We supply toy kits to a large toy company that renews its contract with us every year. For next autumn it wants a praying mantis walking robot kit: six running legs, posable claws, steered from a phone.

1. Volume is 50,000 kits a year. We cut and fold sheet goods and mould small plastic parts. We have no laminating line, and our cutting tools yield one piece a stroke.
2. A child of eight finishes the robot without tools or glue, and never has to touch bare wiring or the battery.
3. It runs forward and back and turns on the spot. On a hard floor it reaches at least 0.4 m/s without tipping over.
4. It stays within 270 mm long, 130 mm wide and 130 mm high, with legs and claws in any position.
5. It weighs 70 g at most, so that a fall from a table does little harm.
6. One charge gives 0.8 hours of play, running half of the time.
7. It charges from 5 V in under an hour and a half through an ordinary micro-USB B cable (mouth 6.9 by 1.85 mm), with nothing taken off the robot.
8. The running gear lasts 50 hours of running. Worn-out legs were the main cause of returns on our last walking toy.
9. It is used indoors, from dry heated rooms to damp summer air, and must walk the same in both.
10. If a child holds the legs, or the phone goes out of range, the drive stops and nothing overheats.
11. Head, arms and claws are posed by hand and stay where they are put while it runs.
12. Two robots can play tag: each notices another one ahead of it or behind it.

**Design reasoning**

## What 70 g on six feet asks for

A runner that mustn't tip needs three feet down at a time: front and rear of one side with the middle foot of the other. The single middle foot then carries half the weight, 0.34 N at the 70 g limit. Fifty hours at about 730 steps a minute is 2.2 million bends in every leg joint. Joints and springs therefore matter more than strength.

## Six legs from two motors

| Question | Chosen | Alternative | Why it loses |
|---|---|---|---|
| Drive | one motor and crank for each side | two small servos for each leg | 12 at about 3.7 g are 44 g of the 70 |
| | | one motor for all legs | can't turn on the spot without a further mechanism |
| Joints | cloth across a gap between panels | pins and eyes | 44 joints; 0.1 mm of play in each of a chain of four takes 0.4 from a 2.5 mm throw |
| Guiding the drive link | folding linkages at both ends | a second crank on each side | more shafts and gears, and a thin link could still roll |
| Reduction of 35:1 | three stages | two stages | wheels of about 59 teeth, 18 mm across, in a gearbox 13 mm deep |

Each crank carries a long drive link round a circle of 2.5 mm radius. Every leg hangs from two hinges 7 mm apart, one on the body and one on the link. The link's circle therefore swings and lifts the leg by atan(2.5/7) = 19.7° each way.

On the corner legs the outer hinge is fixed. On the middle leg the inner one is, so that leg moves half a cycle apart from its neighbours. With the cranks half a turn apart, the robot runs on alternating tripods; a difference in speed steers it.

The corner feet sweep 2 × 28.8 × sin 19.7° = 19 mm, the middle ones 2 × 34.7 × sin 19.7° = 23 mm. That is about 40 mm a turn. The difference makes the feet slip a little. This stays open: if it costs speed or wears the feet, the corner ones must be longer.

## Hinges that push on their edges

Panels are 0.7 mm PET, and each hinge is a web of 0.1 mm woven nylon bonded over the gap. At the hinges that lift the legs each edge stands 0.15 mm from the hinge line. A push then passes from edge to edge and a pull runs along the cloth, while the panels still clear at 19.7°: 2 × 0.75 × tan 9.85° = 0.26 of the 0.3 mm gap. A trial batch must show that bonding keeps the other 0.04. The drive link's edge stands right over the inner leg panels for this reason.

A crease in the PET itself would do for folds made once, but not for millions of bends.

## Keeping the drive link level

At each end the link hangs from two short panels, 7.6 and 7.5 mm long, with a knee between them. All their hinges run across the robot and are up to 26 mm wide, so they stop the link from moving sideways, rolling or yawing. The chain spans at most 14.5 mm of its 15.2 mm, so it never straightens.

A moulded tie joins the two knees of a side and makes two parallelograms, which stop pitching. The tie is PP. At 98 mm, a nylon one would grow by an estimated 0.5 to 0.8 mm in damp air and tilt the link.

## Springy feet

The blades are 0.5 mm PET: 3 × 2800 × (6.5 × 0.5³/12) / 20.5³ gives about 0.07 N/mm. The 0.7 mm sheet would be 2.7 times as stiff and land harder. Both sides of the waist are rounded to R2.4, because the blade bends most there. The peak stress is estimated at 32 MPa, against about 34 MPa that PET bears for long. That margin is thin. Landings can load a foot beyond 0.34 N: that force must be worked out and the waist widened to suit.

## Torque from motor to foot

- **Need:** 0.34 N × 34.7/7 = 1.7 N on the link, and × 2.5 mm = 4.3 mNm at the crank.
- **Supply:** a 7 mm coreless motor gives 0.45 mNm stalled. Ratios of 10:32, 10:32 and 10:34 make 34.8:1. At 73% efficiency that is 11 mNm, or about 8 mNm behind the motor's electronics.
- **Teeth:** 8 mNm / 5.1 mm = 1.6 N on the last wheel, or about 12 MPa at the root, against some 20 MPa that PA6 and acetal bear for millions of turns.
- **Shaft:** 8 mNm / 2.5 mm = 3.2 N, about 2 mm outside its seat, bends the 1.5 mm steel shaft by 6 N mm: 19 MPa.

## A closed module the child snaps in

Motors, gears, cell and board sit in an ABS case, clear but for its gear cover. Two spring arms catch in the frame's end walls. Two pegs on one side keep it from going in turned round. Hollow cones in the case's end lugs turn level infrared light up to a receiver at each end. Above each cone an emitter on the board shines out through the clear lid. It stands 10 mm higher than the cones, which at 0.3 m is atan(10/300) = 2° off level. The two emitters flash by turns, so that they draw no more than one.

The motors have two leads each and the cell three, in three unlike plugs. No lead crosses a joint. Slack loops let the board be lifted to reach the plugs. Each motor has a current shunt that the radio reads and a resettable fuse behind it.

## Pieces, materials and processes

| Pieces | Material | Process | What it asks of the shape |
|---|---|---|---|
| Frame, rails, drive links, legs, small panels | PET 0.7 | die cut; some folded | inside fold radius 0.7; folded left and right pieces share a die |
| Feet | PET 0.5 | die cut | rounded waist |
| Shell, thorax, head, arms, claws, eyes | PET 0.35 | die cut; most folded or arched | no double curves |
| Hinge webs | woven nylon | die cut | land on each side to bond |
| Rivets, cranks, pinions, output gears | PA6 | moulded | barbs on the parting plane |
| Cluster gears | acetal | moulded | run on steel pins |
| Knee ties | PP | moulded | cross section |
| Tub, lid, gear cover, button | ABS | moulded | 1 to 1.1 mm main walls, draft |
| Crank shafts | stainless steel 304 | headed and knurled wire | collar as the gear's stop |
| Board | FR-4 | four layers, etched | long and narrow |
| Tape and pads | foam | die cut | plain rectangles |

Motors, cell, gear pins, screws, switch, emitters, sockets and plugs are bought.

## Who assembles what

The factory bonds the webs against shims, joins each side's legs and linkages to its drive link, and screws the module shut. The child:

1. folds the frame and snaps in the module;
2. slides each side onto its crank pin;
3. pushes in the rivets for rails, keel and corners;
4. builds the trim, arches the shell over it and pushes in two more rivets.

To reach the cell, shell and trim come off at those two rivets. The lid's two screws are then driven from below, through the frame's opening.

## Check against the brief

The model still lacks the two crank position sensors that row 3 asks for.

| Need | Verdict |
|---|---|
| 1 Volume, no laminating | No laminating line needed; volume not shown, labour not costed. 44 webs a robot are 2.2 million bonded a year, and 113 cut pieces 5.65 million strokes: press and bench hours must be worked out |
| 2 No tools or glue | To be tested: snap rivets and a closed module need neither, but each rivet takes an estimated push of 21 N. Wiring and battery stay inside the screwed case: met |
| 3 At least 0.4 m/s, upright | Not met yet: 40 mm × 730/60 = 0.49 m/s without slip, but legs and links give, and no encoder keeps the cranks half a turn apart, so three feet aren't always down. Before release each crank needs a position sensor, by which the radio holds the half turn and restores it after steering. Its kind and place have still to be worked out, since the cranks turn 14 mm under the board with the bay's floor between; the two may draw 0.74/0.8 − 0.9 = 0.025 W, or row 6 fails, and speed and footing are then to be tested, footing also while it steers; so are backing and turning on the spot, for which the bridges reverse the motors |
| 4 Size | Met: about 240 of 270 mm long with claws stretched ahead, 115 of 130 wide with opposite legs lifted, 117 of 130 high with claws up and feet down |
| 5 70 g | Estimated at 55 to 60 g; to be weighed |
| 6 0.8 h of play | To be tested: by calculation a new cell gives 0.74 Wh / 0.9 W = 0.82 h, but only 0.74 / 0.925 = 0.80 h if the crank sensors draw all that row 3 allows them. That leaves nothing for ageing: the draw must fall or a larger cell go in. Running without a pause, it lasts only 26 minutes |
| 7 Charging | Met by calculation: 0.2 Ah at 0.25 A takes about an hour of the 1.5 allowed; the socket, 6.9 × 1.85 mm, faces the tail and stays free |
| 8 50 hours | To be tested: bonds may peel, the blades have little margin, and motor brushes wear; the maker must confirm the motor for 50 hours at 25,000 rpm, or another is needed |
| 9 Damp | Frame and ties keep their length; swelling of the PA6 gears is to be tested |
| 10 Held legs, lost link | Provided for by shunt, fuse and firmware; to be tested. How hot a stalled winding gets before the fuse trips has still to be calculated |
| 11 Poses | To be tested: about 9 N mm of friction against 0.5 N mm of weight, but running shakes the arms and PA6 rivets slacken; if poses sag, the rivets need more draw |
| 12 Tag | To be tested: a receiver and an emitter face each end, so nose or tail can notice the other's nose or tail, 2 × 2 = 4 cases. An emitter ahead alone would serve 2 of them, and a robot that faces away might go unnoticed |

design.py (build123d, millimetres) builds the pieces and their assembly, and ends with product, the parts list, where each made piece names the folder of its shop programs. Its other words: bodies: what moves as one, the first standing still; joins: how the copies of a body hold; joints: a tree, each at 0 in the pose drawn; stops: copies that meet at the end of a range; loops: pins that close a linkage; couples: gears, screws, belts and cables; cables: drawn only; order: each copy with the way it comes from, and how far; show: about six seconds of the product at work; slings: cloth or cord fast to two bodies; limbs: a latch, tab or flap that bends as part of its piece; yearly: how many are made in a year; spec: the ratings, loads, sizes and flows of such a product; drives: what moves each axis; balances: it walks, flies, swims or balances. Part 1 of 3:

FILE: design.py
"""A six-legged running robot, folded from flat sheets round a two-motor module.

X points to the robot's left, Y to its tail, Z up. Left-hand parts are drawn; the right ones mirror them.
"""

import copy
from math import acos, atan2, cos, degrees, hypot, radians, sin, sqrt, tan

from build123d import *


X, Y, Z = Vector(1, 0, 0), Vector(0, 1, 0), Vector(0, 0, 1)

# ---- Sheets and rivets
SHEET, FILM, FABRIC = 0.7, 0.35, 0.1  # chassis, trim, hinge webs
BLADE = 0.5
GAP, RAIL_GAP = 0.15, 0.05  # from a hinge line to each panel: pushed, the edges bear on each other, and they clear at 21 and at 3 degrees
LAND = 3  # from a hinge line to the end of its web
WEB_RADIUS = 0.1
SKIN = (SHEET + FABRIC) / 2  # from the middle of a panel to the middle of the web on it
ROUND = 99  # as a corner radius: as large as the two edges allow
HOLE, SHANK = 3.1, 2.9
BARB, BARB_LENGTH, BARB_TIP, STEM, WING_W, WING_T = 3.9, 3.5, 1.6, 0.8, 1.6, 0.6  # the arrowhead: a stem and two springy wings
BARB_RAMP = 30  # a squeezed wing reaches further back, so its end slopes away from the hole's edge, and wedges itself out behind it
HEAD_D, HEAD_RIM, HEAD_H = 6, 0.5, 1.4
ARCH, DRAW = 0.3, 0.08  # a rivet's head is arched underneath, and its two ends are drawn into the sheet

# ---- Frame and side rails
DECK = 39  # top of the frame
FRAME_X, FRAME_Y, WALL_Z, WINDOW_Z = 24.5, 50.4, 31.5, 35.5  # middles of the side and end walls; their lower edges
HANGER_Y = FRAME_Y - SHEET - 0.02  # behind each end wall the same rivet holds a linkage's hanger, its web and the side wall's corner tab
TAB_Y = HANGER_Y - SHEET - FABRIC
RAIL_X = FRAME_X + SHEET
HATCH_X, HATCH_Y = 12.4, 44.5  # the opening for the module
CRANK_GAP, CRANK_NOTCH = 5.5, 18.5  # room for the cranks to go in
APRON = [(CRANK_GAP, 27), (21, 27, 2), (31, 32, 2), (33, DECK - SHEET / 2)]  # hangs beside the module
DECK_HOLE = (20, 44.5)
END_RIVET, SIDE_RIVET = (17.5, 34.5), (34.2, 34)  # x, z and y, z
CATCH_X, CATCH_W, CATCH_Z, CATCH_H, CATCH = 3.2, 2.4, 36.5, 2.2, 0.55  # the module's barbs in the end walls
CATCH_ARM, CATCH_REACH, CATCH_SLIT = 0.9, 8, 1  # each is on a level spring arm, which it strains by 1.2%
CATCH_RAMP, CATCH_DRAW, CATCH_PLAY = 25, 0.04, 0.3  # its sloping back draws the module down, and lets go at about 15 N; room at its sides
PEGS, PEG_D, PEG_L = [(14, 43), (12.5, -43)], 3, 1.8  # on the left only: they place the module, and keep it from going in turned round
FRONT_HINGE, REAR_HINGE = ((-40.3, 27), (-31, 22.3)), ((27.3, 26.2), (37, 27.5))  # hip plates on the rail: y, z
RAIL_KEEL, RAIL_WINDOW = (-24, 19.3), ((27.4, 30.5), (-22.3, 24.7), (-27.2, 35))

# ---- Cranks and legs
CRANK_Z, THROW = 27, 2.5
HIP_X, SPAN = RAIL_X - SKIN, 7  # outer hinges of the corner legs; from there to the inner hinges
LINK_X, KEEL_X = HIP_X - SPAN, HIP_X - 2 * SPAN  # hinge lines on the drive link and on the keel
HIP_Z, MIDDLE_HIP_Z = 17, 15.5
HIP_Y, MIDDLE_HIP_Y = 35.5, -0.8
SWING = degrees(atan2(THROW, SPAN))  # each leg sweeps a cone of this half angle
LEG_W = sqrt(SPAN**2 + THROW**2 - (2 * SKIN) ** 2)  # between a leg's two upright hinges, along its wall
LEG_SKEW = degrees(atan2(2 * SKIN, LEG_W))  # these hinges lie on opposite faces of the wall
LEG_DROP, LEG_LOW = 3.2, 5.2  # top of a leg under its hip line; lower edge of its wall
THIGH_W, BAND, BAND_H = 8.5, 5.2, 2.9  # a thigh ahead of its upright hinge; the band that runs on over the leg
LIFT_WEB_W, SHORT_WEB_W, SWING_WEB_H, MIDDLE_SWING_WEB_H = 13, 8.5, 7, 6
LIFT_Y = (THIGH_W - BAND) / 2  # from the upright hinge to the middle of the level one
ANKLE_Z, FOOT_TOE_IN = 3.2, 7  # the blade under the leg's middle; its turn against the leg's wall
FOOT, MIDDLE_FOOT, FOOT_ROOT = 32.5, 31, 12  # from the leg's middle to the tip, and to where the blade springs
FOOT_WAIST_R = 2.4  # rounds both sides of the blade's waist, where it bends most at each step
INNER_ANKLE, OUTER_ANKLE = (-0.2, -3.4), (8, 1.4)  # the two rivets, from the leg's middle
SHIN_SPLAY = 15  # the leg's outer flap stands open by so much

# ---- Drive links and their end linkages
FIN_X, FIN_R, LOBE_Y = 13.7, 3.8, 16.5
RIB_Z, RIB_ENDS = 21, (-37, 44)  # the fin runs on as a rib past the corner legs
RIB_GAP, RELIEF, RELIEF_R = (15, 25), 0.6, 0.5  # between fin and rear rib the top is cut back, so that no fold ends in a sharp corner
LINK_Z = HIP_Z + GAP + SHEET / 2  # middle of the link's flat top, whose edge stands right over the knuckles
FLANGE_X, MIDDLE_RIVET = LINK_X + SKIN - SHEET, (-15.2, 13.4)
TONGUE_X, TONGUE_W, HOOK, SLOT_PLAY = 18.4, 4.4, 0.6, 0.1
PLATE_TONGUE = (1.4, 4.4)  # from the middle hip: the link's tongue, which takes the leg's load straight from the hip plate
END_Y, END_TOP = HANGER_Y - SKIN, 30.8  # the upper hinges, on the inner faces of the hangers
UPPER, UPPER_ANGLE, KNEE, LOWER, LOWER_ANGLE = 7.6, 35, 3, 7.5, 52  # from hinge to hinge, and from the plumb line
UPPER_WAY = Vector(0, sin(radians(UPPER_ANGLE)), -cos(radians(UPPER_ANGLE)))
LOWER_WAY = Vector(0, -sin(radians(LOWER_ANGLE)), -cos(radians(LOWER_ANGLE)))
# The other hinges, from the upper one. Each web lies inside its bend, so a link has one on either face
KNEE_TOP = UPPER_WAY * UPPER - X.cross(UPPER_WAY) * 2 * SKIN
KNEE_LOW = KNEE_TOP - Z * KNEE
FLAP_TOP = KNEE_LOW + LOWER_WAY * LOWER + X.cross(LOWER_WAY) * 2 * SKIN
END_IN, END_OUT, TOP_OUT, FLAP_IN, UPPER_KINK = 0.8, 26.8, 23.4, 4.2, 2.8
TIE_X, KNEE_BOSS, NOTCH_W, NOTCH_DEPTH = 19.2, 2.9, 7.4, 1.9  # the tie passes a boss on each knee, for which the links are notched
TIE_RIB, TIE_SECTION, TIE_SHOULDER, TIE_DRAW = 1, (3.2, 3), (4.6, 1), 0.02  # a cross between two shoulders; its barbs draw the knees tight
SLOT_IN, SLOT_OUT, SLOT_TOP = 13.2, 22.8, 4.2  # the lower link's window for the drive link's end
FLAP_HOLE, FLAP_EAR = (16.4, -1.7), 4
KEEL_RIVET, KEEL_TOP = (5.5, 3.8), MIDDLE_HIP_Z + GAP + SHEET
KEEL_CUP, KEEL_BORE = 6.6, 4.5  # under the gear cover, round each rivet's arrowhead

# ---- Module
WALL, LID_WALL, DRAFT = 1.1, 1, 0.6
FLANGE = [(7.5, -61.3), (14.3, -52), (15.5, -40), (18.5, 40), (18.5, 53.5), (8.5, 60.8)]  # it ends short of a USB plug's grip
LID_PLAN = [(6.8, -59.8), (12.9, -51.4), (14, -40), (17, 40), (17, 51.6), (7.6, 60.2)]
FLANGE_TOP, LID_TOP = DECK + WALL, 47.5
LID_KEYS, BOARD_RESTS = [(12.2, -39), (15.1, 39)], [(8.6, -48), (8.6, 49)]
BOARD_POSTS, POST_D = (-19, 3.5), 2.2  # tub and lid hold the board between them here
EAR_Z = CRANK_Z - 1.7  # under the gear cover's screw ears
TUB_X, BAY_FRONT, BAY_REAR, BAY_FLOOR, GEARBOX_Y, COVER_Z = 11.8, -30, 38.5, 33, 24.6, 20.2
LUG_X, LUG_IN, LUG_OUT, LUG_Z, LUG_EDGE = 6.5, FRAME_Y + 0.7, 60.3, 31, 0.8
MIRROR_Y, MIRROR_D, MIRROR_CONE = (LUG_IN + LUG_OUT) / 2, 5.2, 2.3  # a hollow cone in each lug turns level infrared light up to its receiver
BOARD_Z, BOARD_T = 41, 0.8
BOARD_TOP = BOARD_Z + BOARD_T
BOARD_PLAN = [(5.4, -58.4), (10, -51), (10, 52), (5.8, 59)]
LID_SCREW_Y, COVER_SCREW_Y, SCREW_D, SCREW_L, BOSS_D, PILOT_D, CLEAR_D = 42, 27.2, 1.7, 7, 3.8, 1.4, 1.9
USB_W, USB_H, USB_L, USB_Y = 7.5, 2.5, 5, 59.8  # micro-USB B socket, and the place of its mouth
EMITTER, NOSE_EMITTER, TAIL_EMITTER = (3, 2, 1), (0, -58.2), (5.6, 56.2)  # infrared; the places of their faces, the tail one's beside the USB socket
BUTTON_Y, BUTTON_D, SWITCH_H = 47.5, 5, 2.5  # over the frame's end, and a post under the board takes the finger's force
BUTTON_TOP, BUTTON_GUIDE = 53.9, 3  # 0.8 under the shell; the height of its collar on the lid
BUTTON_RIM = (3.2, 0.9)  # radius and thickness of the flange that keeps it under the lid
BUTTON_PLAY = 0.4  # under the lid, so that no stack of tolerances presses the switch
BUTTON_STEM = LID_TOP - LID_WALL - BUTTON_PLAY - BUTTON_RIM[1] - BOARD_TOP - SWITCH_H
CELL, CELL_Y, TAPE = (20, 32, 4), 21, (14, 20, 0.5)
LEAD_HOLE, LEAD_HOLE_D, LEAD_D, LEAD_Z = (8.2, 3.9), 4.6, 0.6, BAY_FLOOR + WALL + 3  # a motor's plug passes the hole
SOCKETS = {"left": (-4.5, -9), "right": (4.5, -9), "cell": (3.5, 0)}  # under the board
POLES = {"left": 2, "right": 3, "cell": 4}  # no two plugs are alike, and the cell's is too wide for a motor's socket
SOCKET, PLUG, SOCKET_FLOOR, POLE_PITCH = (1.8, 4.5, 1.2), (0.6, 3.6, 1.3), 0.3, 1.2  # Molex Pico-EZmate; each pole adds to the width

# ---- Gearing: 10:32, 10:32 and 10:34, in all 34.8 to 1. Its bores and seats are moulded within 0.03
MODULE, PINION_TEETH, WHEEL_TEETH, OUTPUT_TEETH, SHIFT, BACKLASH = 0.3, 10, 32, 34, 0.3, 0.07
STAGE = MODULE * (PINION_TEETH + WHEEL_TEETH) / 2
SECOND_Y = -MODULE * (PINION_TEETH + OUTPUT_TEETH) / 2
FIRST_Y, MOTOR_Y = SECOND_Y - STAGE, SECOND_Y - 2 * STAGE
WHEEL_W, PINION_W, END_PLAY = 1.5, 2.3, 0.1
THRUST_D, THRUST_W = 3.6, 0.2  # a boss within a cluster wheel's width keeps its teeth off the pedestal
FIRST_X, SECOND_X, OUTPUT_X, OUTPUT_HUB = 5.7, 3.6, 3.8, 1.8
PIN_D, PIN_L, LEAD_IN = 1, 6, 0.2
MOTOR_D, MOTOR_L, MOTOR_X, MOTOR_SHAFT, PINION_X = 7, 16.5, 6.7, 1, 7.9
MOTOR_FLAT, MOTOR_PAD, MOTOR_PAD_X = 0.3, (6, 5, 3.2), -2.5  # from the shaft's axis to its flat; foam, squeezed by 28%
MOTOR_STOP, PINION_ROOM = (-2, -1), 4.2  # a rib behind the motor, across from its leads; the opening ahead of it, wider than the pinion
COVER_FLOOR = COVER_Z + 1
SHAFT_D, SHAFT_BORE, SHAFT_X, SHAFT_L, SHAFT_CHAMFER = 1.5, 1.44, 0.4, 11.6, 0.2
COLLAR_D, COLLAR_X, COLLAR_W = 2.4, OUTPUT_X + WHEEL_W, 0.5  # headed on the crank shaft: the output gear is pressed up to it
CRANK_HUB_D, CRANK_HUB_X, CRANK_X, CRANK_W = 3.4, 8, 12, 5
CRANK_ARM = FIN_X - SHEET / 2 - 0.1 - CRANK_X

# ---- Shell: a cone with two flat sides. Its outline is given in the flat, across and along from the cone's apex
APEX, RIDGE_SLOPE, CONE, FAN = Vector(0, -125, 63.9), -3, 15.4, 15
SHELL_FRONT, SHELL_FRONT_R = 72.3, 37
SHELL_TAIL = (42.3, 59, 142)  # half axes and middle of the tail's ellipse
SHELL_KINK, SHELL_HEEL, SHELL_WAIST = (33, 87.8), (37.8, 91), (44.3, 131)
SHELL_RIVET, SHELL_CORNER = (28, 95.6), Vector(17.7, -53.5, 40.5)

# ---- Thorax, head and arms. A wall is a point, and how it opens toward the tail and upward
RIDGE = (Vector(0, -50, 56.7), Vector(0, -68.5, 71.5))
BACK_EDGE, RIDGE_NOTCH = Vector(15.5, -49, 53), (1, -58.5, -60)  # a small square hole in the ridge: half its width, and its ends
SHOULDER, SHOULDER_WALL = Vector(7.1, -69.8, 67), (0.2, -0.36)
FLANK, FLANK_WALL, FLANK_END = Vector(12.3, -62.6, 39.3), (0.3, -0.04), -45.5
THROAT, THROAT_WALL = Vector(FILM / 2, -80, 77), (0.44, -0.41)
NECK = Vector(0, -87, 76)
CHEEK, CHEEK_WALL = Vector(7.3, -96.5, 80), (0.5, -0.31)
FACE, FACE_LEAN = Vector(0, -108.4, 71.7), 20
FACE_TOP, FACE_LOW, MASK_LOW, MASK_TOP = 75.5, 66, 69.5, 74.3
EYE_X, EYE, EYE_TILT = 12.2, (7.5, 6.6), 15
ELBOW, ELBOW_IN = Vector(27, -85, 39.3), (-86.5, 35)
WRIST, WRIST_WALL = Vector(12.3, -126.3, 67.3), (0, -0.12)
PAD = FILM + 0.02  # from the claw to each blade of the forearm, before the rivet draws them in
CLAW_SHUT = 56  # from here the claw lies against the back of the forearm
RIGHT_DROOP = 2.5


UP, DOWN = (Align.CENTER, Align.CENTER, Align.MIN), (Align.CENTER, Align.CENTER, Align.MAX)


# ======== Folded sheet


def wall(point, slopes):
    """The plane through a point whose X grows by these slopes with Y and with Z."""
    return Plane(point, z_dir=(1, -slopes[0], -slopes[1]))


def through(a, b, c):
    return Plane(a, z_dir=(b - a).cross(c - a))


def on(plane, u, v, view="YZ"):
    """The point of a plane that is seen at u, v from the side (YZ), from the front (XZ) or from above (XY)."""
    seen, sight = {"YZ": ((0, u, v), (1, 0, 0)), "XZ": ((u, 0, v), (0, 1, 0)), "XY": ((u, v, 0), (0, 0, 1))}[view]
    return Vector(seen) + Vector(sight) * ((plane.origin - Vector(seen)).dot(plane.z_dir) / plane.z_dir.dot(Vector(sight)))


def meet(a, b, z):
    """The point at height z of the crease between two planes."""
    along = a.z_dir.cross(Vector(0, 0, 1))
    uphill = along.cross(a.z_dir)
    start = a.origin + uphill * ((z - a.origin.Z) / uphill.Z)
    return start + along * ((b.origin - start).dot(b.z_dir) / along.dot(b.z_dir))


def between(a, b, share):
    return a + (b - a) * share


def flip(point):
    return Vector(-point.X, point.Y, point.Z)


def both_sides(half):
    """A whole outline from its half at +X."""
    return [*half, *(flip(c) if isinstance(c, Vector) else (-c[0], *c[1:]) for c in reversed(half))]


def ring(items):
    return list(zip(items, [*items[1:], items[0]]))


def fitted(corners):
    """Corners (point, radius) with each radius cut down to what its two edges allow, and how far its arc reaches."""
    out = []
    for k, (point, radius) in enumerate(corners):
        near = corners[k - 1], corners[(k + 1) % len(corners)]
        slope = tan(radians((near[0][0] - point).get_angle(near[1][0] - point)) / 2)
        reach = min(radius / slope, *((p - point).length * (0.49 if r else 0.9) for p, r in near))
        out.append((point, reach * slope, reach))
    return out


def contour(corners):
    """The closed wire through corners (point, radius)."""
    edges, ends = [], []
    for k, (point, radius, reach) in enumerate(fitted(corners)):
        back, forth = ((corners[j % len(corners)][0] - point).normalized() for j in (k - 1, k + 1))
        ends.append((point + back * reach, point + forth * reach))
        if radius:
            edges.append(Edge.make_tangent_arc(ends[-1][0], -back, ends[-1][1]))
    return Wire([*edges, *(Edge.make_line(a[1], b[0]) for a, b in ring(ends))])


def outline(corners):
    """A face for a sketch, from corners (x, y) or (x, y, radius)."""
    face = Face(contour([(Vector(*c[:2]), c[2] if len(c) > 2 else 0) for c in corners]))
    return face if face.normal_at().Z > 0 else -face


class Panel:
    """One flat panel of a folded blank, on the sheet's middle plane.

    A corner is a point, or (u, v) or (u, v, radius) as seen in the view. Holes take rivets.
    Each flap folds off this panel along the edges that the two share.
    """

    def __init__(self, plane, corners, view="YZ", holes=(), windows=(), flaps=()):
        def laid(row):
            return [(c, 0) if isinstance(c, Vector) else (on(plane, *c[:2], view), c[2] if len(c) > 2 else 0) for c in row]

        self.corners, self.windows, self.flaps = laid(corners), [laid(w) for w in windows], list(flaps)
        self.holes = [point for point, _ in laid(holes)]

    @property
    def normal(self):
        return turning(self.corners)

    @property
    def rows(self):
        """The outline, then the windows, all with the sheet on their left."""
        return [self.corners, *(w if turning(w).dot(self.normal) < 0 else w[::-1] for w in self.windows)]

    def mapped(self, move):
        new = copy.copy(self)
        new.corners, *new.windows = ([(move(p), r) for p, r in row] for row in self.rows)
        new.holes, new.flaps = [move(p) for p in self.holes], [flap.mapped(move) for flap in self.flaps]
        return new

    def about(self, origin):
        return self.mapped(lambda point: point - Vector(origin))

    def cut_back(self, setbacks):
        """The rows, with these edges moved inward to where their folds begin."""
        normal, rows = self.normal, self.rows
        inward = {key: normal.cross(b - a).normalized() for key, (a, b) in edges_of(rows).items()}

        def moved(before, after):
            m, n, s, t = inward[before], inward[after], setbacks.get(before, 0), setbacks.get(after, 0)
            lean = m.dot(n) if s and t or s + t and m.dot(n) < 0.8 else 0  # a free edge nearly in line just follows
            return (m * (s - t * lean) + n * (t - s * lean)) / (1 - lean**2)

        return [[(p + moved((i, (k - 1) % len(row)), (i, k)), r) for k, (p, r) in enumerate(row)] for i, row in enumerate(rows)]


def turning(row):
    return sum((a.cross(b) for (a, _), (b, _) in ring(row)), Vector()).normalized()


def edges_of(rows):
    return {(i, k): (a[0], b[0]) for i, row in enumerate(rows) for k, (a, b) in enumerate(ring(row))}


def shared(first, second):
    """The stretch of the first edge that lies beside the second."""
    along = (first[1] - first[0]).normalized()
    low, high = sorted((p - first[0]).dot(along) for p in second)
    low, high = max(low, 0), min(high, (first[1] - first[0]).length)
    return [first[0] + along * low, first[0] + along * high] if high - low > 0.5 else None


def in_line(first, second):
    along = (first[1] - first[0]).normalized()
    return all((p - first[0]).cross(along).length < 1e-4 for p in second) and shared(first, second)


def creased(panel, radius, setbacks=None):
    """A panel cut back for folds of this middle radius: (panel, rows, [(creased flap, stretch, outward, angle)])."""
    setbacks, mine, folds = dict(setbacks or {}), edges_of(panel.rows), []
    for flap in panel.flaps:
        theirs = edges_of(flap.rows)
        i, j = next((i, j) for i in mine for j in theirs if in_line(mine[i], theirs[j]))
        outward = (mine[i][1] - mine[i][0]).cross(panel.normal).normalized()
        onward = flap.normal.cross(theirs[j][1] - theirs[j][0]).normalized()
        angle = atan2(onward.dot(panel.normal), onward.dot(outward))
        setbacks[i] = radius * tan(abs(angle) / 2)
        folds.append((creased(flap, radius, {j: setbacks[i]}), i, j, outward, degrees(angle)))
    rows = panel.cut_back(setbacks)
    return panel, rows, [(flap, shared(edges_of(rows)[i], edges_of(flap[1])[j]), outward, angle) for flap, i, j, outward, angle in folds]


def fold_up(blank, thickness, inside=None):
    """Builds a blank in the open part: each panel is extruded, each fold revolved. Folds have a radius of one thickness."""
    radius = (inside or thickness) + thickness / 2
    waiting, solids = [creased(blank, radius)], []
    while waiting:
        panel, rows, folds = waiting.pop(0)
        normal, half = panel.normal, panel.normal * (thickness / 2)
        holes = [Wire.make_circle(HOLE / 2, Plane(p, z_dir=normal)) for p in panel.holes]
        face = Face(contour(rows[0]), [*holes, *map(contour, rows[1:])])
        solids.append(Solid.extrude(face.translate(-half), half * 2))
        for flap, (a, b), outward, angle in folds:
            toward = normal * (1 if angle > 0 else -1)
            section = Face(Wire.make_polygon([a - half, b - half, b + half, a + half]))
            solids.append(Solid.revolve(section, abs(angle), Axis(a + toward * radius, outward.cross(toward))))
            waiting.append(flap)
    add(solids)


def side_plane(x):
    return Plane.YZ.offset(x)


def end_plane(y):
    return Plane.ZX.offset(y)


def level(z):
    return Plane.XY.offset(z)


# ======== Shell


def cone_ruling(fan):
    """The shell's straight line at this angle in the flat: a plane at the apex, with Y along the line and Z outward."""
    axis = Location(APEX, (RIDGE_SLOPE - CONE, 0, 0))
    return Plane(axis * Rot(Y=fan / sin(radians(CONE))) * Rot(X=CONE))


def shell_reach(fan):
    """From the apex to the shell's front edge and to its tail edge, along a line of the flat."""
    def crossing(across, along, middle, way):
        a, b = (sin(radians(fan)) / across) ** 2 + (cos(radians(fan)) / along) ** 2, cos(radians(fan)) * middle / along**2
        return (b + way * sqrt(b * b - a * ((middle / along) ** 2 - 1))) / a

    return crossing(SHELL_FRONT_R, SHELL_FRONT_R, SHELL_FRONT + SHELL_FRONT_R, -1), crossing(*SHELL_TAIL, 1)


SHELL_CREASE = cone_ruling(FAN)
SHELL_SIDE = Plane(SHELL_CREASE.location * Rot(Z=FAN))  # the flat side, in the flat's own coordinates
SHELL_PIN = SHELL_SIDE.from_local_coords(SHELL_RIVET)
STRAP_PLANE, EAR_PLANE = SHELL_SIDE.offset(-FILM), SHELL_SIDE.offset(-1.5 * FILM - SHEET / 2)


def shell_side_blank():
    notch, tail = (SHELL_CREASE.from_local_coords((0, reach)) for reach in shell_reach(FAN))
    kink, heel, waist = map(SHELL_SIDE.from_local_coords, (SHELL_KINK, SHELL_HEEL, SHELL_WAIST))
    start = between(notch, kink, 0.05)
    lappet = Panel(through(start, kink, SHELL_CORNER), [start, kink, (SHELL_CORNER.Y, SHELL_CORNER.Z, 1)])
    # A slot under the rivet's head lets the arch find its place
    slot = [SHELL_PIN + SHELL_CREASE.y_dir * u * (BARB / 2 + 0.2) - SHELL_CREASE.x_dir * v * HOLE / 2 for u, v in ((1, 1), (-1, 1), (-1, -1), (1, -1))]
    corners = [notch, kink, (heel.Y, heel.Z, 1), (waist.Y, waist.Z, 200), tail]
    return Panel(SHELL_SIDE, corners, windows=[[(p.Y, p.Z, 1) for p in slot]], flaps=[lappet])


def make_shell():
    def section(fan):
        front, tail = shell_reach(fan)
        corners = [(0, front, -FILM / 2), (0, tail, -FILM / 2), (0, tail, FILM / 2), (0, front, FILM / 2)]
        return Face(Wire.make_polygon([cone_ruling(fan).from_local_coords(c) - APEX for c in corners]))

    fans = [FAN * sin(radians(step)) for step in range(-75, 76, 5)]
    with BuildPart() as shell:
        loft([section(fan / sin(radians(75))) for fan in fans])
        fold_up(shell_side_blank().about(APEX), FILM)
        fold_up(shell_side_blank().about(APEX).mapped(flip), FILM)
    return shell.part


# ======== Thorax, head, arms

SHOULDER_PLANE, THROAT_PLANE = wall(SHOULDER, SHOULDER_WALL), wall(THROAT, THROAT_WALL)
WRIST_PLANE = wall(WRIST, WRIST_WALL)
FACE_PLANE = Plane(FACE, x_dir=(1, 0, 0), z_dir=(0, -cos(radians(FACE_LEAN)), sin(radians(FACE_LEAN))))


def thorax_blank():
    back, flank, neck = through(*RIDGE, BACK_EDGE), wall(FLANK, FLANK_WALL), side_plane(FILM / 2)
    upper = [meet(back, SHOULDER_PLANE, z) for z in (56.6, 74.5)]
    lower = [meet(SHOULDER_PLANE, flank, z) for z in (56, 63)]
    collar = [meet(SHOULDER_PLANE, THROAT_PLANE, z) for z in (64.3, 73.5)]
    nape = [meet(THROAT_PLANE, neck, z) for z in (67.5, 77.8)]
    crest_root = [on(neck, -83, 84.6), on(neck, -80, 79.3)]
    crest = Panel(through(*crest_root, Vector(1.9, -74.5, 81)), [*crest_root, (-75.3, 78.6, 2), (-75.3, 86.6, ROUND)])
    neck_tab = Panel(neck, [*nape, crest_root[1], crest_root[0], (-92.3, 79.6, 2), (-92.3, 71, 2)], holes=[(NECK.Y, NECK.Z)], flaps=[crest])
    chin = [(-79, 61.8, 1), (-81.3, 61.3), (-81.8, 59.3, 0.5), (-86, 59.3, 1), (-86.8, 61.5), (-89.6, 65, 3)]
    throat = Panel(THROAT_PLANE, [collar[1], collar[0], *chin, nape[0], nape[1], (-76, 76.5, 1)], flaps=[neck_tab])
    # A strap runs under the shell to its rivet
    root = [on(flank, FLANK_END, z) for z in (41.5, 47.5)]
    brace = through(*root, on(STRAP_PLANE, -38, 43.3))
    turn = [meet(brace, STRAP_PLANE, z) for z in (43.3, 47.6)]
    strap = Panel(STRAP_PLANE, [*turn, (-38, 49.8, 2), (-25.5, 48.8, 3), (-25, 42.3, 3)], holes=[(SHELL_PIN - SHELL_SIDE.z_dir * FILM)])
    side = Panel(flank, [*lower, (-75.5, 55.5, 4), (FLANK.Y, FLANK.Z, 1), (FLANK_END, FLANK.Z), (FLANK_END, 49.6), (-52.6, 55.5)],
                 flaps=[Panel(brace, [root[1], root[0], *turn], flaps=[strap])])
    shoulder = Panel(SHOULDER_PLANE, [*upper, collar[1], collar[0], lower[1], lower[0]], holes=[SHOULDER], flaps=[side, throat])
    # The two halves meet along the ridge, each with a flange turned in
    half, notch_rear, notch_front = RIDGE_NOTCH
    rear, front = seams = [[on(back, FILM / 2, y, "XY") for y in ends] for ends in ((RIDGE[0].Y, notch_rear), (notch_front, RIDGE[1].Y))]
    flanges = [Panel(neck, [*seam, *((p.Y, p.Z - 3.5, 1) for p in (between(*seam, 0.9), between(*seam, 0.4)))]) for seam in seams]
    corners = [*rear, (half, notch_rear), (half, notch_front), *front, (2.4, -73), upper[1], upper[0], (16.3, -46.8, 0.5)]
    return Panel(back, corners, "XY", flaps=[shoulder, *flanges]).about(NECK)


def make_left_thorax():
    with BuildPart() as thorax:
        fold_up(thorax_blank(), FILM)
    return thorax.part


def make_right_thorax():
    return mirror(make_left_thorax(), Plane.YZ)


def head_blank():
    cheek, tab_plane, lobe_plane = wall(CHEEK, CHEEK_WALL), side_plane(1.5 * FILM), THROAT_PLANE.offset(2 * FILM)
    nose = [meet(FACE_PLANE, cheek, z) for z in (FACE_LOW, FACE_TOP)]
    nape = [on(tab_plane, -91.8, 80.5), on(tab_plane, -90.3, 70.5)]
    temple_plane = through(*nape, CHEEK)
    corner = [CHEEK, meet(cheek, temple_plane, 68)]
    root = [meet(lobe_plane, tab_plane, z) for z in (70, 78.8)]
    lobe = Panel(lobe_plane, [*root, (-76.3, 78.3, ROUND), (-76.8, 72, ROUND), (-81, 67.8, ROUND), (-87.5, 68, 1)])
    tab = Panel(tab_plane, [*nape, *root, (-81.5, 80.3, 3)], holes=[(NECK.Y, NECK.Z)], flaps=[lobe])
    temple = Panel(temple_plane, [*nape, corner[1], corner[0]], flaps=[tab])
    antenna = [(-105.4, 80.6, 3), (-94.8, 91.3, ROUND), (-76.8, 101, 0.3), (-76.4, 100.2, 0.3), (-93.3, 89.8, ROUND), (-102.5, 80.2, 1), (-100.2, 78.9, 1)]
    # The bar between the eyes snaps into a notch behind the face
    floor, lip = FACE_PLANE.offset(-2 * FILM), FACE_PLANE.offset(-FILM)
    notch = [meet(FACE_PLANE, cheek, MASK_LOW - 0.1), *(meet(floor, cheek, z) for z in (MASK_LOW - 0.25, MASK_TOP + 0.05)), meet(lip, cheek, MASK_TOP + 0.2), meet(lip, cheek, FACE_TOP + 0.3)]
    side = Panel(cheek, [nose[0], *notch, *antenna, *corner], flaps=[temple])
    jaw_edge = on(FACE_PLANE, nose[0].X - 1, FACE_LOW, "XZ")
    mandible = [jaw_edge, (6.9, 63, 3), (5, 59.3, 0.6), (3.8, 59.3, 0.5), (3.5, 63.8, 2)]
    jaws = Panel(through(jaw_edge, flip(jaw_edge), Vector(0, -109, 59.3)), both_sides(mandible), "XZ")
    return Panel(FACE_PLANE, both_sides(nose), "XZ", flaps=[side, side.mapped(flip), jaws]).about(NECK)


def make_head():
    with BuildPart() as head:
        fold_up(head_blank(), FILM)
    return head.part


def make_eyes():
    """Two ovals on a bar, about the middle of the face."""
    low, high = ((z - FACE.Z) / cos(radians(FACE_LEAN)) for z in (MASK_LOW, MASK_TOP))
    with BuildPart() as eyes:
        with BuildSketch():
            add(Pos(EYE_X) * Rot(Z=EYE_TILT) * outline([(EYE[0] * cos(radians(a)) / cos(radians(15)), EYE[1] * sin(radians(a)) / cos(radians(15)), ROUND) for a in range(15, 360, 30)]))
            add(outline([(0, low), (EYE_X - 6.7, low), (EYE_X - 6.3, -EYE[1]), (0, -EYE[1])]), mode=Mode.SUBTRACT)
            mirror(about=Plane.YZ)
            with Locations((0, (low + high) / 2)):
                Rectangle(2 * EYE_X, high - low)
        extrude(amount=FILM / 2, both=True)
    return eyes.part


def arm_blank():
    inner, outer = SHOULDER_PLANE.offset(FILM), SHOULDER_PLANE.offset(2 * FILM)
    inner_pad, outer_pad = WRIST_PLANE.offset(-PAD), WRIST_PLANE.offset(PAD)
    lobe = [(-63.8, 70, ROUND), (-68.5, 77.3, ROUND), (-75.8, 73.3, ROUND), (-77.3, 66, ROUND)]
    armpit, chest, elbow_in = on(outer, -63, 63), on(outer, -76.8, 62), on(inner, *ELBOW_IN)
    knuckle, wrist_low, crook = on(outer_pad, -118.5, 69.8), on(outer_pad, -128.3, 61.5), on(inner_pad, -86, 48)
    tip = [(-134.3, 68.5, 0.6), (-124.7, 73.6, 0.6)]
    # Forearm: a saw-edged blade on each side of its back, pinched together at the wrist
    back = through(ELBOW, crook, knuckle)
    pad = Panel(outer_pad, [knuckle, wrist_low, *tip], holes=[WRIST + WRIST_PLANE.z_dir * PAD])
    outer_teeth = [(-122.8, 55.8), (-121.4, 56.8), (-119.3, 52.6), (-118, 54.1), (-115.2, 49.7), (-113.8, 51), (-111.4, 47.2), (-110, 48.4), (-108.2, 45.3), (-106, 45.6)]
    blade = Panel(through(knuckle, ELBOW, wrist_low), [ELBOW, knuckle, wrist_low, *outer_teeth, (-96, 41, 40)], flaps=[pad])
    inner_teeth = [(-129.3, 60.5), (-123.5, 53.6), (-122.2, 55.4), (-119.7, 49.8), (-118.5, 51.1), (-115.4, 46.9), (-114.3, 48.1), (-111.6, 44.4), (-110, 44.5)]
    inner_blade = Panel(inner_pad, [meet(back, inner_pad, 48.7), meet(back, inner_pad, 69.5), *tip[::-1], *inner_teeth, (-99, 38, 40), (-88, 35.2, 1)], holes=[WRIST - WRIST_PLANE.z_dir * PAD])
    forearm = Panel(back, [ELBOW, crook, meet(back, inner_pad, 67.5), between(knuckle, ELBOW, 0.08)], flaps=[blade, inner_blade])
    gusset = Panel(through(elbow_in, ELBOW, crook), [elbow_in, ELBOW, crook], flaps=[forearm])
    # Upper arm: folded round at the back, with both lobes on the shoulder rivet
    cap = Panel(outer, [chest, armpit, *lobe], holes=[SHOULDER + SHOULDER_PLANE.z_dir * 2 * FILM])
    front = Panel(through(armpit, chest, ELBOW), [armpit, chest, ELBOW], flaps=[cap])
    rear_plane = through(armpit, ELBOW, elbow_in)
    seam = meet(rear_plane, inner, 57)
    rear = Panel(rear_plane, [elbow_in, ELBOW, between(armpit, ELBOW, 0.15), seam], flaps=[front, gusset])
    return Panel(inner, [elbow_in, seam, (-64, 63.5, 2), *lobe, (-84.5, 45, 40)], holes=[SHOULDER + SHOULDER_PLANE.z_dir * FILM], flaps=[rear]).about(SHOULDER)


def make_left_arm():
    with BuildPart() as arm:
        fold_up(arm_blank(), FILM)
    return arm.part


def make_right_arm():
    return mirror(make_left_arm(), Plane.YZ)


def make_claw():
    """About its rivet: X toward the tail, Y up."""
    teeth = [(5.6, -25.5), (4.2, -24.2), (5.5, -23), (3.8, -20.4), (4.8, -18.7), (3.3, -16), (4, -14.5)]
    with BuildPart() as claw:
        with BuildSketch():
            add(outline([(-6.8, 1, 1), (-6.3, -13, ROUND), (3, -37.3, 1), (5.6, -37.3, 1), *teeth, (3, -8, 20), (4.5, 2.5, 3), (0.5, 5, 3)]))
            Circle(HOLE / 2, mode=Mode.SUBTRACT)
        extrude(amount=FILM / 2, both=True)
    return claw.part


# ======== Frame and rails


def frame_blank():
    top, low = DECK - SHEET / 2, WALL_Z

    def corner_tab(way):
        corners = [(FRAME_X, low), (FRAME_X, top - 1.2), (END_IN, top - 1.2, 1), (END_IN, low)]
        return Panel(end_plane(way * TAB_Y), corners, "XZ", holes=[END_RIVET])

    def end_wall(way):
        slot = [(way * CATCH_X + x, z) for x, z in both_sides([(CATCH_W / 2 + CATCH_PLAY, CATCH_Z - CATCH_H), (CATCH_W / 2 + CATCH_PLAY, CATCH_Z)])]
        half = [(FRAME_X - 1.1, top), (FRAME_X - 1.1, top - 1.2), (FRAME_X - 0.9, top - 1.2), (FRAME_X - 0.9, top + 0.2), (FRAME_X + SHEET / 2, top + 0.2), (FRAME_X + SHEET / 2, low, 0.5)]
        return Panel(end_plane(way * FRAME_Y), both_sides(half), "XZ", holes=both_sides([END_RIVET]), windows=[slot])

    def apron(way):
        return Panel(side_plane(HATCH_X), [(way * c[0], *c[1:]) for c in [(CRANK_GAP, top), *APRON]])

    half = [(TAB_Y - 1.1, top), (TAB_Y - 1.1, top - 1.2), (TAB_Y, top - 1.2), (TAB_Y, low), (40, low), (38, low - 0.8, 2), (30, low - 0.8, 1), (28.6, WINDOW_Z, 1)]
    side = Panel(side_plane(FRAME_X), both_sides(half), holes=both_sides([SIDE_RIVET]), flaps=[corner_tab(1), corner_tab(-1)])
    deck = [(FRAME_X, -FRAME_Y), (FRAME_X, FRAME_Y)]
    quarter = [(CRANK_NOTCH, CRANK_GAP, 1), (HATCH_X, CRANK_GAP), (HATCH_X, 35), (8, HATCH_Y, 1)]
    hatch = both_sides([*((c[0], -c[1], *c[2:]) for c in reversed(quarter)), *quarter])
    holes = [*both_sides([DECK_HOLE, (DECK_HOLE[0], -DECK_HOLE[1])]), PEGS[0]]
    peg_slot = [(PEGS[1][0] + x, PEGS[1][1] + y, 1.2) for x, y in both_sides([(HOLE / 2, -2), (HOLE / 2, 2)])]
    left = [side, apron(1), apron(-1)]
    return Panel(level(top), both_sides(deck), "XY", holes=holes, windows=[hatch, peg_slot], flaps=[*left, *(p.mapped(flip) for p in left), end_wall(1), end_wall(-1)]).about((0, 0, DECK))


def make_frame():
    with BuildPart() as frame:
        fold_up(frame_blank(), SHEET)
    return frame.part


def beside(hinge, distance):
    """The two ends of a hinge line (y, z), moved up square to it."""
    (y0, z0), (y1, z1) = hinge
    slope = atan2(z1 - z0, y1 - y0)
    return [(y - distance * sin(slope), z + distance * cos(slope)) for y, z in hinge]


def rail_blank():
    plane = side_plane(RAIL_X)
    root = [meet(plane, EAR_PLANE, z) for z in (40.45, 41.9)]
    ear = Panel(EAR_PLANE, [*root, (-25.5, 47.8, 3), (-33.3, 48.3, 3)], holes=[SHELL_PIN - SHELL_SIDE.z_dir * (1.5 * FILM + SHEET / 2)])
    front, rear = beside(FRONT_HINGE, RAIL_GAP), beside(REAR_HINGE, RAIL_GAP)
    lower = [front[0], (*RAIL_KEEL, 0.5), rear[0], rear[1], (41.3, 28.8, 0.5)]
    corners = [*lower, (41.5, 38.2, 1), (28.2, 38.2, 1), *((*c, 0.5) for c in RAIL_WINDOW), root[1], root[0], (-41.6, 37.5, 0.5)]
    return Panel(plane, corners, holes=both_sides([SIDE_RIVET]), flaps=[ear]).about((RAIL_X, 0, DECK))


def make_left_rail():
    with BuildPart() as rail:
        fold_up(rail_blank(), SHEET)
    return rail.part


def make_right_rail():
    return mirror(make_left_rail(), Plane.YZ)


# ======== Legs. Their flat panels are drawn about the hip: X toward the tail, Y up


def hip_plate(hinge, hip_y, sides):
    with BuildPart() as plate:
        with BuildSketch():
            add(outline([*((y - hip_y, z - HIP_Z) for y, z in beside(hinge, -RAIL_GAP)), *sides]))
        extrude(amount=SHEET / 2, both=True)
    return plate.part


def make_front_hip_plate():
    return hip_plate(FRONT_HINGE, -HIP_Y, [(BAND, GAP, 0.5), (-THIGH_W, GAP, 0.5)])


def make_rear_hip_plate():
    return hip_plate(REAR_HINGE, HIP_Y, [(2.8, 6, 1), (6, 4, 1), (6.3, GAP, 0.5), (0.2 - THIGH_W, GAP, 0.5)])


def make_middle_hip_plate():
    """Its slot is hooked over the drive link's tongue, and the rivet in the link's flange keeps it there."""
    slot_z, (front, rear) = LINK_Z - MIDDLE_HIP_Z, PLATE_TONGUE
    top, low = slot_z + 1.9, -5.4
    with BuildPart() as plate:
        with BuildSketch():
            add(outline([(6.2, GAP, 0.5), (6.2, top, 1), (-10, top, 1), (-12, slot_z, 1), (-20, slot_z, 1), (-20, low, 1), (-9.3, low, 1), (-9.3, GAP)]))
            with Locations((MIDDLE_RIVET[0] - MIDDLE_HIP_Y, MIDDLE_RIVET[1] - MIDDLE_HIP_Z)):
                Circle(HOLE / 2, mode=Mode.SUBTRACT)
            with Locations(((front - HOOK + rear) / 2, slot_z)):
                Rectangle(rear - front + HOOK + SLOT_PLAY, SHEET + SLOT_PLAY, mode=Mode.SUBTRACT)
        extrude(amount=SHEET / 2, both=True)
    return plate.part


def thigh(hip_z):
    """Hangs from the hip plate, ahead of the leg. Turned round it is the knuckle, which hangs from the drive link or the keel behind the leg."""
    low = 6 - hip_z
    band = [(-GAP, -BAND_H), (BAND, -BAND_H, 0.5), (BAND, -GAP, 0.3)]
    with BuildPart() as panel:
        with BuildSketch():
            add(outline([*band, (-THIGH_W, -GAP, 0.3), (0.7 - THIGH_W, low + 5.2, 1), (-2.8, low, 1), (-GAP, low, 0.5)]))
        extrude(amount=SHEET / 2, both=True)
    return panel.part


def make_thigh():
    return thigh(HIP_Z)


def make_middle_thigh():
    return thigh(MIDDLE_HIP_Z)


def make_knuckle():
    return thigh(HIP_Z)


def make_middle_knuckle():
    return thigh(MIDDLE_HIP_Z)


def ankle(length):
    """The blade's middle plane in a leg's coordinates: it slopes so that its tip stands on the floor."""
    return Plane(Location((-LEG_W / 2, SKIN, ANKLE_Z)) * Rot(Y=degrees(atan2(ANKLE_Z - BLADE / 2, length))))


def leg_blank(hip_z, length):
    """A Z in plan, about the foot of its outer hinge: X outward along its wall. One tab lies under the blade, one on it."""
    top, outer, inner = hip_z - LEG_DROP, wall((SKIN, SKIN, 0), (tan(radians(SHIN_SPLAY)), 0)), side_plane(-LEG_W - SKIN)
    under, over = (ankle(length).offset(way * (SHEET + BLADE) / 2) for way in (-1, 1))

    def tab(plane, flap, span, rivet):
        hole = plane.from_local_coords(rivet)
        root = [on(plane, on(flap, y, 0).X, y, "XY") for y in span]
        front, rear = hole.Y - 2.9, hole.Y + 2.7
        corners = [*root, (hole.X + 2.9, rear, 2.4), (hole.X + 2.9, front, 2.4), (root[0].X + 1.3, front, 0.4)]
        return root, Panel(plane, corners if front < span[0] - 1 else corners[:-1], "XY", holes=[hole])

    sole, sole_tab = tab(under, inner, (-6.4, -0.8), INNER_ANKLE)
    spur, spur_tab = tab(over, outer, (1.9, 6.2), OUTER_ANKLE)
    heel = Panel(inner, [(SKIN, top), (-3, top, 1), (-7.2, 10, 1), *sole, (-0.8, LEG_LOW + 0.8), (SKIN, LEG_LOW + 0.8)], flaps=[sole_tab])
    shin = Panel(outer, [(SKIN, top), (6.2, top, 1), (7.2, 7.5, 1), spur[1], spur[0], (1.9, LEG_LOW + 0.8), (SKIN, LEG_LOW + 0.8)], flaps=[spur_tab])
    corners = [(SKIN, top), (SKIN, LEG_LOW), (-LEG_W - SKIN, LEG_LOW), (-LEG_W - SKIN, top)]
    return Panel(end_plane(SKIN), corners, "XZ", flaps=[heel, shin])


def make_left_leg():
    with BuildPart() as leg:
        fold_up(leg_blank(HIP_Z, FOOT), SHEET)
    return leg.part


def make_left_middle_leg():
    with BuildPart() as leg:
        fold_up(leg_blank(MIDDLE_HIP_Z, MIDDLE_FOOT), SHEET)
    return leg.part


def make_right_leg():
    return mirror(make_left_leg(), Plane.YZ)


def make_right_middle_leg():
    return mirror(make_left_middle_leg(), Plane.YZ)

def foot(length):
    """About the leg's middle: X outward, Y toward the tail."""
    blade = [(8, -4.2, FOOT_WAIST_R), (12, -5.3, 2), (length, -2.9, 2.4), (length, 2.9, 2.4), (length - 10, 1.6, 5), (14.2, 3.3, 1), (11.4, 2.7, FOOT_WAIST_R)]
    turn = Rot(Z=-FOOT_TOE_IN)
    with BuildPart() as panel:
        with BuildSketch():
            turned = [(*tuple((turn * Pos(*c[:2])).position)[:2], *c[2:]) for c in blade]
            add(outline([(-2.9, -6.3, 1), (3, -6.3, 2), *turned, (9.3, 4.6, 2), (4, 4.6, 2), (-2.9, 0.5, 1)]))
            with Locations(INNER_ANKLE, OUTER_ANKLE):
                Circle(HOLE / 2, mode=Mode.SUBTRACT)
        extrude(amount=BLADE / 2, both=True)
    return panel.part


def make_foot():
    return foot(FOOT)


def make_middle_foot():
    return foot(MIDDLE_FOOT)


def make_keel():
    """One half for each side: it carries a middle leg's fixed hinge under the gear cover."""
    edge, half = KEEL_X - FABRIC / 2, KEEL_RIVET[1] + 4
    with BuildPart() as keel:
        with BuildSketch():
            add(outline([(1, -half, 2), (edge, -half, 0.3), (edge, half, 0.3), (1, half, 2)]))
            with Locations(KEEL_RIVET, (KEEL_RIVET[0], -KEEL_RIVET[1])):
                Circle(HOLE / 2, mode=Mode.SUBTRACT)
        extrude(amount=SHEET / 2, both=True)
    return keel.part


# ======== Drive links and end linkages


def link_blank():
    """About the crank's axis at mid stroke: a flat top and a fin up to the crank pin. Ribs and flanges overlap along its length."""
    edge, half, neck = LINK_X - FABRIC / 2, TONGUE_W / 2, (SHEET + SLOT_PLAY) / 2

    def tongue(way):
        """The end that is hooked into an end flap at a slant, and stays there once the flap stands square."""
        flap = way * END_Y + FLAP_TOP.Y - SKIN + THROW
        back, face = flap - way * neck, flap + way * neck
        shoulder = [(edge, back - way * 4.2), (TONGUE_X + 3.4, back - way * 2.6, 1), (TONGUE_X + 3.4, back), (TONGUE_X + half, back)]
        hook = [(TONGUE_X + half, face), (TONGUE_X + half + HOOK, face), (TONGUE_X + half - 0.7, face + way * 2, 0.5), (TONGUE_X - half + 0.9, face + way * 2, 0.5)]
        return [*shoulder, *hook, (TONGUE_X - half, face), (TONGUE_X - half, back), (FIN_X, back)]

    (front, rear), (fin_end, rib_start) = RIB_ENDS, RIB_GAP
    root = LINK_Z + 1.8
    fin = [(front, LINK_Z), (fin_end, LINK_Z), (fin_end, root, 0.5), (FIN_R, 22.5, 3), (FIN_R, CRANK_Z + FIN_R, ROUND), (-FIN_R, CRANK_Z + FIN_R, ROUND), (-FIN_R, 22.5, 3), (-13, RIB_Z, 10), (front, RIB_Z, 1)]
    rib = [(rib_start, LINK_Z), (rear, LINK_Z), (rear, RIB_Z - 1, 1), (29, RIB_Z, 2), (rib_start, root, 0.5)]
    lobe = [(6.5, LINK_Z), (29, LINK_Z), (29, 14, 0.5), (27.5, 14, 2), (LOBE_Y, 8.7, 13), (6.5, 14.4, 0.5)]
    tab = [(-24, LINK_Z), (-10.3, LINK_Z), (-10.3, 10.2, 1), (-21, 10.2, 1), (-24, 13.5, 1)]
    flanges = [Panel(side_plane(FIN_X), rib), Panel(side_plane(FLANGE_X), lobe), Panel(side_plane(FLANGE_X), tab, holes=[MIDDLE_RIVET])]
    # Between the flanges a tongue passes through the middle hip plate and hooks behind it
    ahead, behind = (MIDDLE_HIP_Y + y for y in PLATE_TONGUE)
    face = FLANGE_X + 1.5 * SHEET + SLOT_PLAY / 2
    hook = [(edge, ahead), (face + 1.2, ahead, 0.5), (face + 1.2, behind + HOOK, 0.5), (face, behind + HOOK), (face, behind), (edge, behind)]
    middle = [(edge, -26), (FLANGE_X, -24), (FLANGE_X, -10.3), (edge, -8.5), *hook, (edge, 5), (FLANGE_X, 6.5), (FLANGE_X, 29), (edge, 30.3)]
    relief_x = FIN_X + 1.5 * SHEET + RELIEF
    relief = [(FIN_X, rib_start), (relief_x, rib_start, RELIEF_R), (relief_x, fin_end, RELIEF_R), (FIN_X, fin_end)]
    corners = [*reversed(tongue(-1)), *middle, *tongue(1), *relief]
    return Panel(level(LINK_Z), corners, "XY", flaps=[Panel(side_plane(FIN_X), fin, holes=[(0, CRANK_Z)]), *flanges]).about((0, 0, CRANK_Z))


def make_left_drive_link():
    with BuildPart() as link:
        fold_up(link_blank(), SHEET)
    return link.part


def make_right_drive_link():
    return mirror(make_left_drive_link(), Plane.YZ)


def notch(edge, way):
    """Corners (x, y) that cut into a link from its edge at the knee, from inside to outside."""
    inside, outside, depth = TIE_X - NOTCH_W / 2, TIE_X + NOTCH_W / 2, way * NOTCH_DEPTH
    return [(inside, edge), (inside + 1, edge + depth), (outside - 1, edge + depth), (outside, edge)]


def make_hanger():
    """About its hinge: X across the robot, Y up. Its top lies in the frame's fold, so that it can't turn on its rivet."""
    outside, low, top = FRAME_X + SHEET / 2, WALL_Z - END_TOP, DECK - 1.3 - END_TOP
    with BuildPart() as hanger:
        with BuildSketch():
            add(outline([(END_IN, GAP), (TOP_OUT - 0.4, GAP), (TOP_OUT - 0.4, low), (outside, low), (outside, top), (END_IN, top, 1.5)]))
            with Locations((END_RIVET[0], END_RIVET[1] - END_TOP)):
                Circle(HOLE / 2, mode=Mode.SUBTRACT)
        extrude(amount=SHEET / 2, both=True)
    return hanger.part


def make_upper_link():
    """About its upper hinge: X across the robot, Y up the panel."""
    low = GAP - UPPER
    with BuildPart() as panel:
        with BuildSketch():
            add(outline([(END_IN, -GAP), (END_IN, low), *notch(low, 1), (END_OUT, low), (TOP_OUT, low + UPPER_KINK, 1), (TOP_OUT - 0.4, -GAP)]))
        extrude(amount=SHEET / 2, both=True)
    return panel.part


def make_knee_strip():
    """About the height of the tie, with a boss round it."""
    edge, inside, outside = KNEE / 2 - GAP, TIE_X - KNEE_BOSS, TIE_X + KNEE_BOSS
    upper = [(END_IN, edge), (inside, edge), (inside, KNEE_BOSS, 1.3), (outside, KNEE_BOSS, 1.3), (outside, edge), (END_OUT, edge)]
    with BuildPart() as strip:
        with BuildSketch():
            add(outline([*upper, *((c[0], -c[1], *c[2:]) for c in reversed(upper))]))
            with Locations((TIE_X, 0)):
                Circle(HOLE / 2, mode=Mode.SUBTRACT)
        extrude(amount=SHEET / 2, both=True)
    return strip.part


def make_lower_link():
    """About its upper hinge: X across the robot, Y up the panel. A bridge joins its two legs between notch and window."""
    low = GAP - LOWER
    window = [(SLOT_OUT, low), (SLOT_OUT, SLOT_TOP - LOWER, 1), (SLOT_IN, SLOT_TOP - LOWER, 0.5), (SLOT_IN, low)]
    with BuildPart() as panel:
        with BuildSketch():
            add(outline([(END_IN, -GAP), *notch(-GAP, -1), (END_OUT, -GAP), (END_OUT, low), *window, (FLAP_IN, low), (END_IN, -2)]))
        extrude(amount=SHEET / 2, both=True)
    return panel.part


def make_end_flap():
    """About its hinge: X across the robot, Y up. The drive link's tongue hooks into its ear."""
    ear = [(SLOT_OUT - 0.6, -GAP), (SLOT_OUT - 0.6, FLAP_EAR, 1.2), (SLOT_IN + 1.2, FLAP_EAR, 1.2), (SLOT_IN + 1.2, -GAP)]
    with BuildPart() as flap:
        with BuildSketch():
            add(outline([(FLAP_IN, -GAP), (FLAP_IN, -2.6, 1), (8, -2.8, 2), (FLAP_HOLE[0], -6.2, 4), (END_OUT, -2.2, 1), (END_OUT, -GAP), *ear]))
            with Locations((TONGUE_X, LINK_Z - END_TOP - FLAP_TOP.Z)):
                Rectangle(TONGUE_W + 2 * SLOT_PLAY, SHEET + SLOT_PLAY, mode=Mode.SUBTRACT)
            with Locations(FLAP_HOLE):
                Circle(HOLE / 2, mode=Mode.SUBTRACT)
        extrude(amount=SHEET / 2, both=True)
    return flap.part


def make_knee_tie():
    """Along Z, with an arrowhead at each end. It holds both knees of a side upright and in step, so that the drive link stays level."""
    half, (shoulder_d, shoulder_w) = END_Y - SHEET / 2, TIE_SHOULDER
    with BuildPart() as tie:
        with BuildSketch():
            Rectangle(TIE_SECTION[0], TIE_RIB)
            Rectangle(TIE_RIB, TIE_SECTION[1])
        extrude(amount=half - shoulder_w)
        with BuildSketch(level(half)):
            Circle(shoulder_d / 2)
        extrude(amount=-shoulder_w)
        add(Pos(Z=half) * barbed_shank(SHEET - TIE_DRAW))
        mirror(about=Plane.XY)
    return tie.part


# ======== Hinge webs: cloth across each gap, bent as it stands


def web_blank(width, bend, lands):
    """The hinge line is Y. One wing points along -X, the other rises from +X by the bend."""
    def wing(turn, land):
        plane = Plane(Rot(Y=-turn))
        return Panel(plane, [plane.from_local_coords(c) for c in ((0, -width / 2), (land, -width / 2), (land, width / 2), (0, width / 2))])

    fixed = wing(180, lands[0])
    fixed.flaps.append(wing(bend, lands[1]))
    return fixed


LINK_WEB_RISE = GAP + SHEET + FABRIC / 2  # it runs straight up from the knuckle past the link's edge, and is folded over onto its top
WEBS = {  # width, bend, lands
    "link": (LIFT_WEB_W, 90, (BAND_H + LINK_WEB_RISE, LAND)),
    "swing": (SWING_WEB_H, 90 + LEG_SKEW + SWING, (LAND + 0.5, LAND + 0.5)),
    "middle swing": (MIDDLE_SWING_WEB_H, 90 + LEG_SKEW - SWING, (LAND + 0.5, LAND + 0.5)),
    "top": (TOP_OUT - END_IN - 0.8, UPPER_ANGLE, (LAND - 1, LAND)),
}


def bridged_web_blank(corners, along_link, along_wings, land):
    """About a hinge line along X: it backs a link round a notch or window, and has a wing on each stretch of the hinge."""
    ends = [x for x, y in corners if y == 0]
    wings = [Panel(None, [X * x + along_wings * y for x, y in ((a, 0), (b, 0), (b, land), (a, land))]) for a, b in (ends[:2], ends[2:])]
    return Panel(None, [X * x + along_link * y for x, y in corners], flaps=wings)


def knee_web_blank(along_link, along_strip):
    inside, far = END_IN + 0.8, LAND + 0.2
    corners = [(inside, 0), *notch(0, 1), (END_OUT - 0.3, 0), (TOP_OUT, UPPER_KINK), (TOP_OUT - 0.2, far), (inside, far)]
    return bridged_web_blank(corners, along_link, along_strip, KNEE / 2 - 0.05)


def upper_web_blank():
    return knee_web_blank(-UPPER_WAY, -Z)


def lower_web_blank():
    return knee_web_blank(LOWER_WAY, Z)


def flap_web_blank():
    far = LOWER - GAP - NOTCH_DEPTH
    corners = [(FLAP_IN, 0), (SLOT_IN, 0), (SLOT_IN, SLOT_TOP), (SLOT_OUT, SLOT_TOP), (SLOT_OUT, 0), (END_OUT - 0.3, 0), (END_OUT - 0.3, far), (FLAP_IN, far)]
    return bridged_web_blank(corners, -LOWER_WAY, -Z, 2.2)


def bent_web(blank):
    with BuildPart() as web:
        fold_up(blank, FABRIC, WEB_RADIUS)
    return web.part


def flat_web(width):
    with BuildPart() as web:
        with BuildSketch():
            Rectangle(2 * LAND, width)
        extrude(amount=FABRIC / 2, both=True)
    return web.part


def make_hip_web():
    return flat_web(LIFT_WEB_W)


def make_short_web():
    return flat_web(SHORT_WEB_W)


def make_link_web():
    return bent_web(web_blank(*WEBS["link"]))


def make_swing_web():
    return bent_web(web_blank(*WEBS["swing"]))


def make_middle_swing_web():
    return bent_web(web_blank(*WEBS["middle swing"]))


def make_top_web():
    return bent_web(web_blank(*WEBS["top"]))


def make_left_upper_web():
    return bent_web(upper_web_blank())


def make_left_lower_web():
    return bent_web(lower_web_blank())


def make_left_flap_web():
    return bent_web(flap_web_blank())


def make_right_upper_web():
    return mirror(make_left_upper_web(), Plane.YZ)


def make_right_lower_web():
    return mirror(make_left_lower_web(), Plane.YZ)


def make_right_flap_web():
    return mirror(make_left_flap_web(), Plane.YZ)


# ======== Snap rivets


def barbed_shank(grip, ramp=BARB_RAMP):
    """A shank that stands on z = 0, with an arrowhead whose wings spring in toward its stem and catch at this height."""
    tip, collar, rise = grip + BARB_LENGTH, grip - 0.3, (BARB - HOLE) / 2 * tan(radians(ramp))
    with BuildPart() as wings:
        with BuildSketch(Plane.XZ):
            Polygon((0, grip), (HOLE / 2, grip), (BARB / 2, grip + rise), (BARB / 2, grip + 0.3), (BARB_TIP / 2, tip), (0, tip), align=None)
        revolve()
        Box(BARB + 1, WING_W, 2 * tip, mode=Mode.INTERSECT)
        with BuildSketch(Plane.XZ):
            add(outline(both_sides([(BARB / 2 - WING_T, collar), (BARB / 2 - WING_T, grip + 0.3), (STEM / 2 + 0.1, tip - 0.7)])))
        extrude(amount=SHANK, both=True, mode=Mode.SUBTRACT)
    with BuildPart() as shank:
        with BuildSketch(Plane.XZ):
            Polygon((0, 0), (SHANK / 2, 0), (SHANK / 2, grip + 1), (BARB_TIP / 2 - 0.1, tip), (0, tip), align=None)
        revolve()
        with Locations((STEM / 2 + SHANK / 2, 0, collar), (-STEM / 2 - SHANK / 2, 0, collar)):
            Box(SHANK, 2 * SHANK, tip, align=UP, mode=Mode.SUBTRACT)
        add(wings.part)
    return shank.part


def spring_rivet(grip):
    """Drawn as moulded, with the sheet's face at z = 0 and the shank up. Head and wings spring back by the draw, and clamp with about 9 N."""
    with BuildPart() as rivet:
        with BuildSketch(Plane.XZ):
            with BuildLine():
                Polyline((0, -HEAD_H), (0, DRAW), (HEAD_D / 2, DRAW), (HEAD_D / 2, -HEAD_RIM))
                TangentArc((0, -HEAD_H), (HEAD_D / 2, -HEAD_RIM), tangent=(1, 0))
            make_face()
        revolve()
        with BuildSketch(Plane.XZ):
            add(outline(both_sides([(SHANK / 2 + 0.4, -ARCH), (HEAD_D / 2 - 0.5, DRAW)])))
        extrude(amount=HEAD_D, both=True, mode=Mode.SUBTRACT)
        add(Pos(Z=-ARCH) * barbed_shank(ARCH + grip))
    return rivet.part


def make_rivet():
    """For two sheets, or four films."""
    return spring_rivet(2 * SHEET)


def make_long_rivet():
    return spring_rivet(FRAME_Y - TAB_Y + SHEET)


def make_ankle_rivet():
    return spring_rivet(SHEET + BLADE)


def make_short_rivet():
    return spring_rivet(3 * FILM)
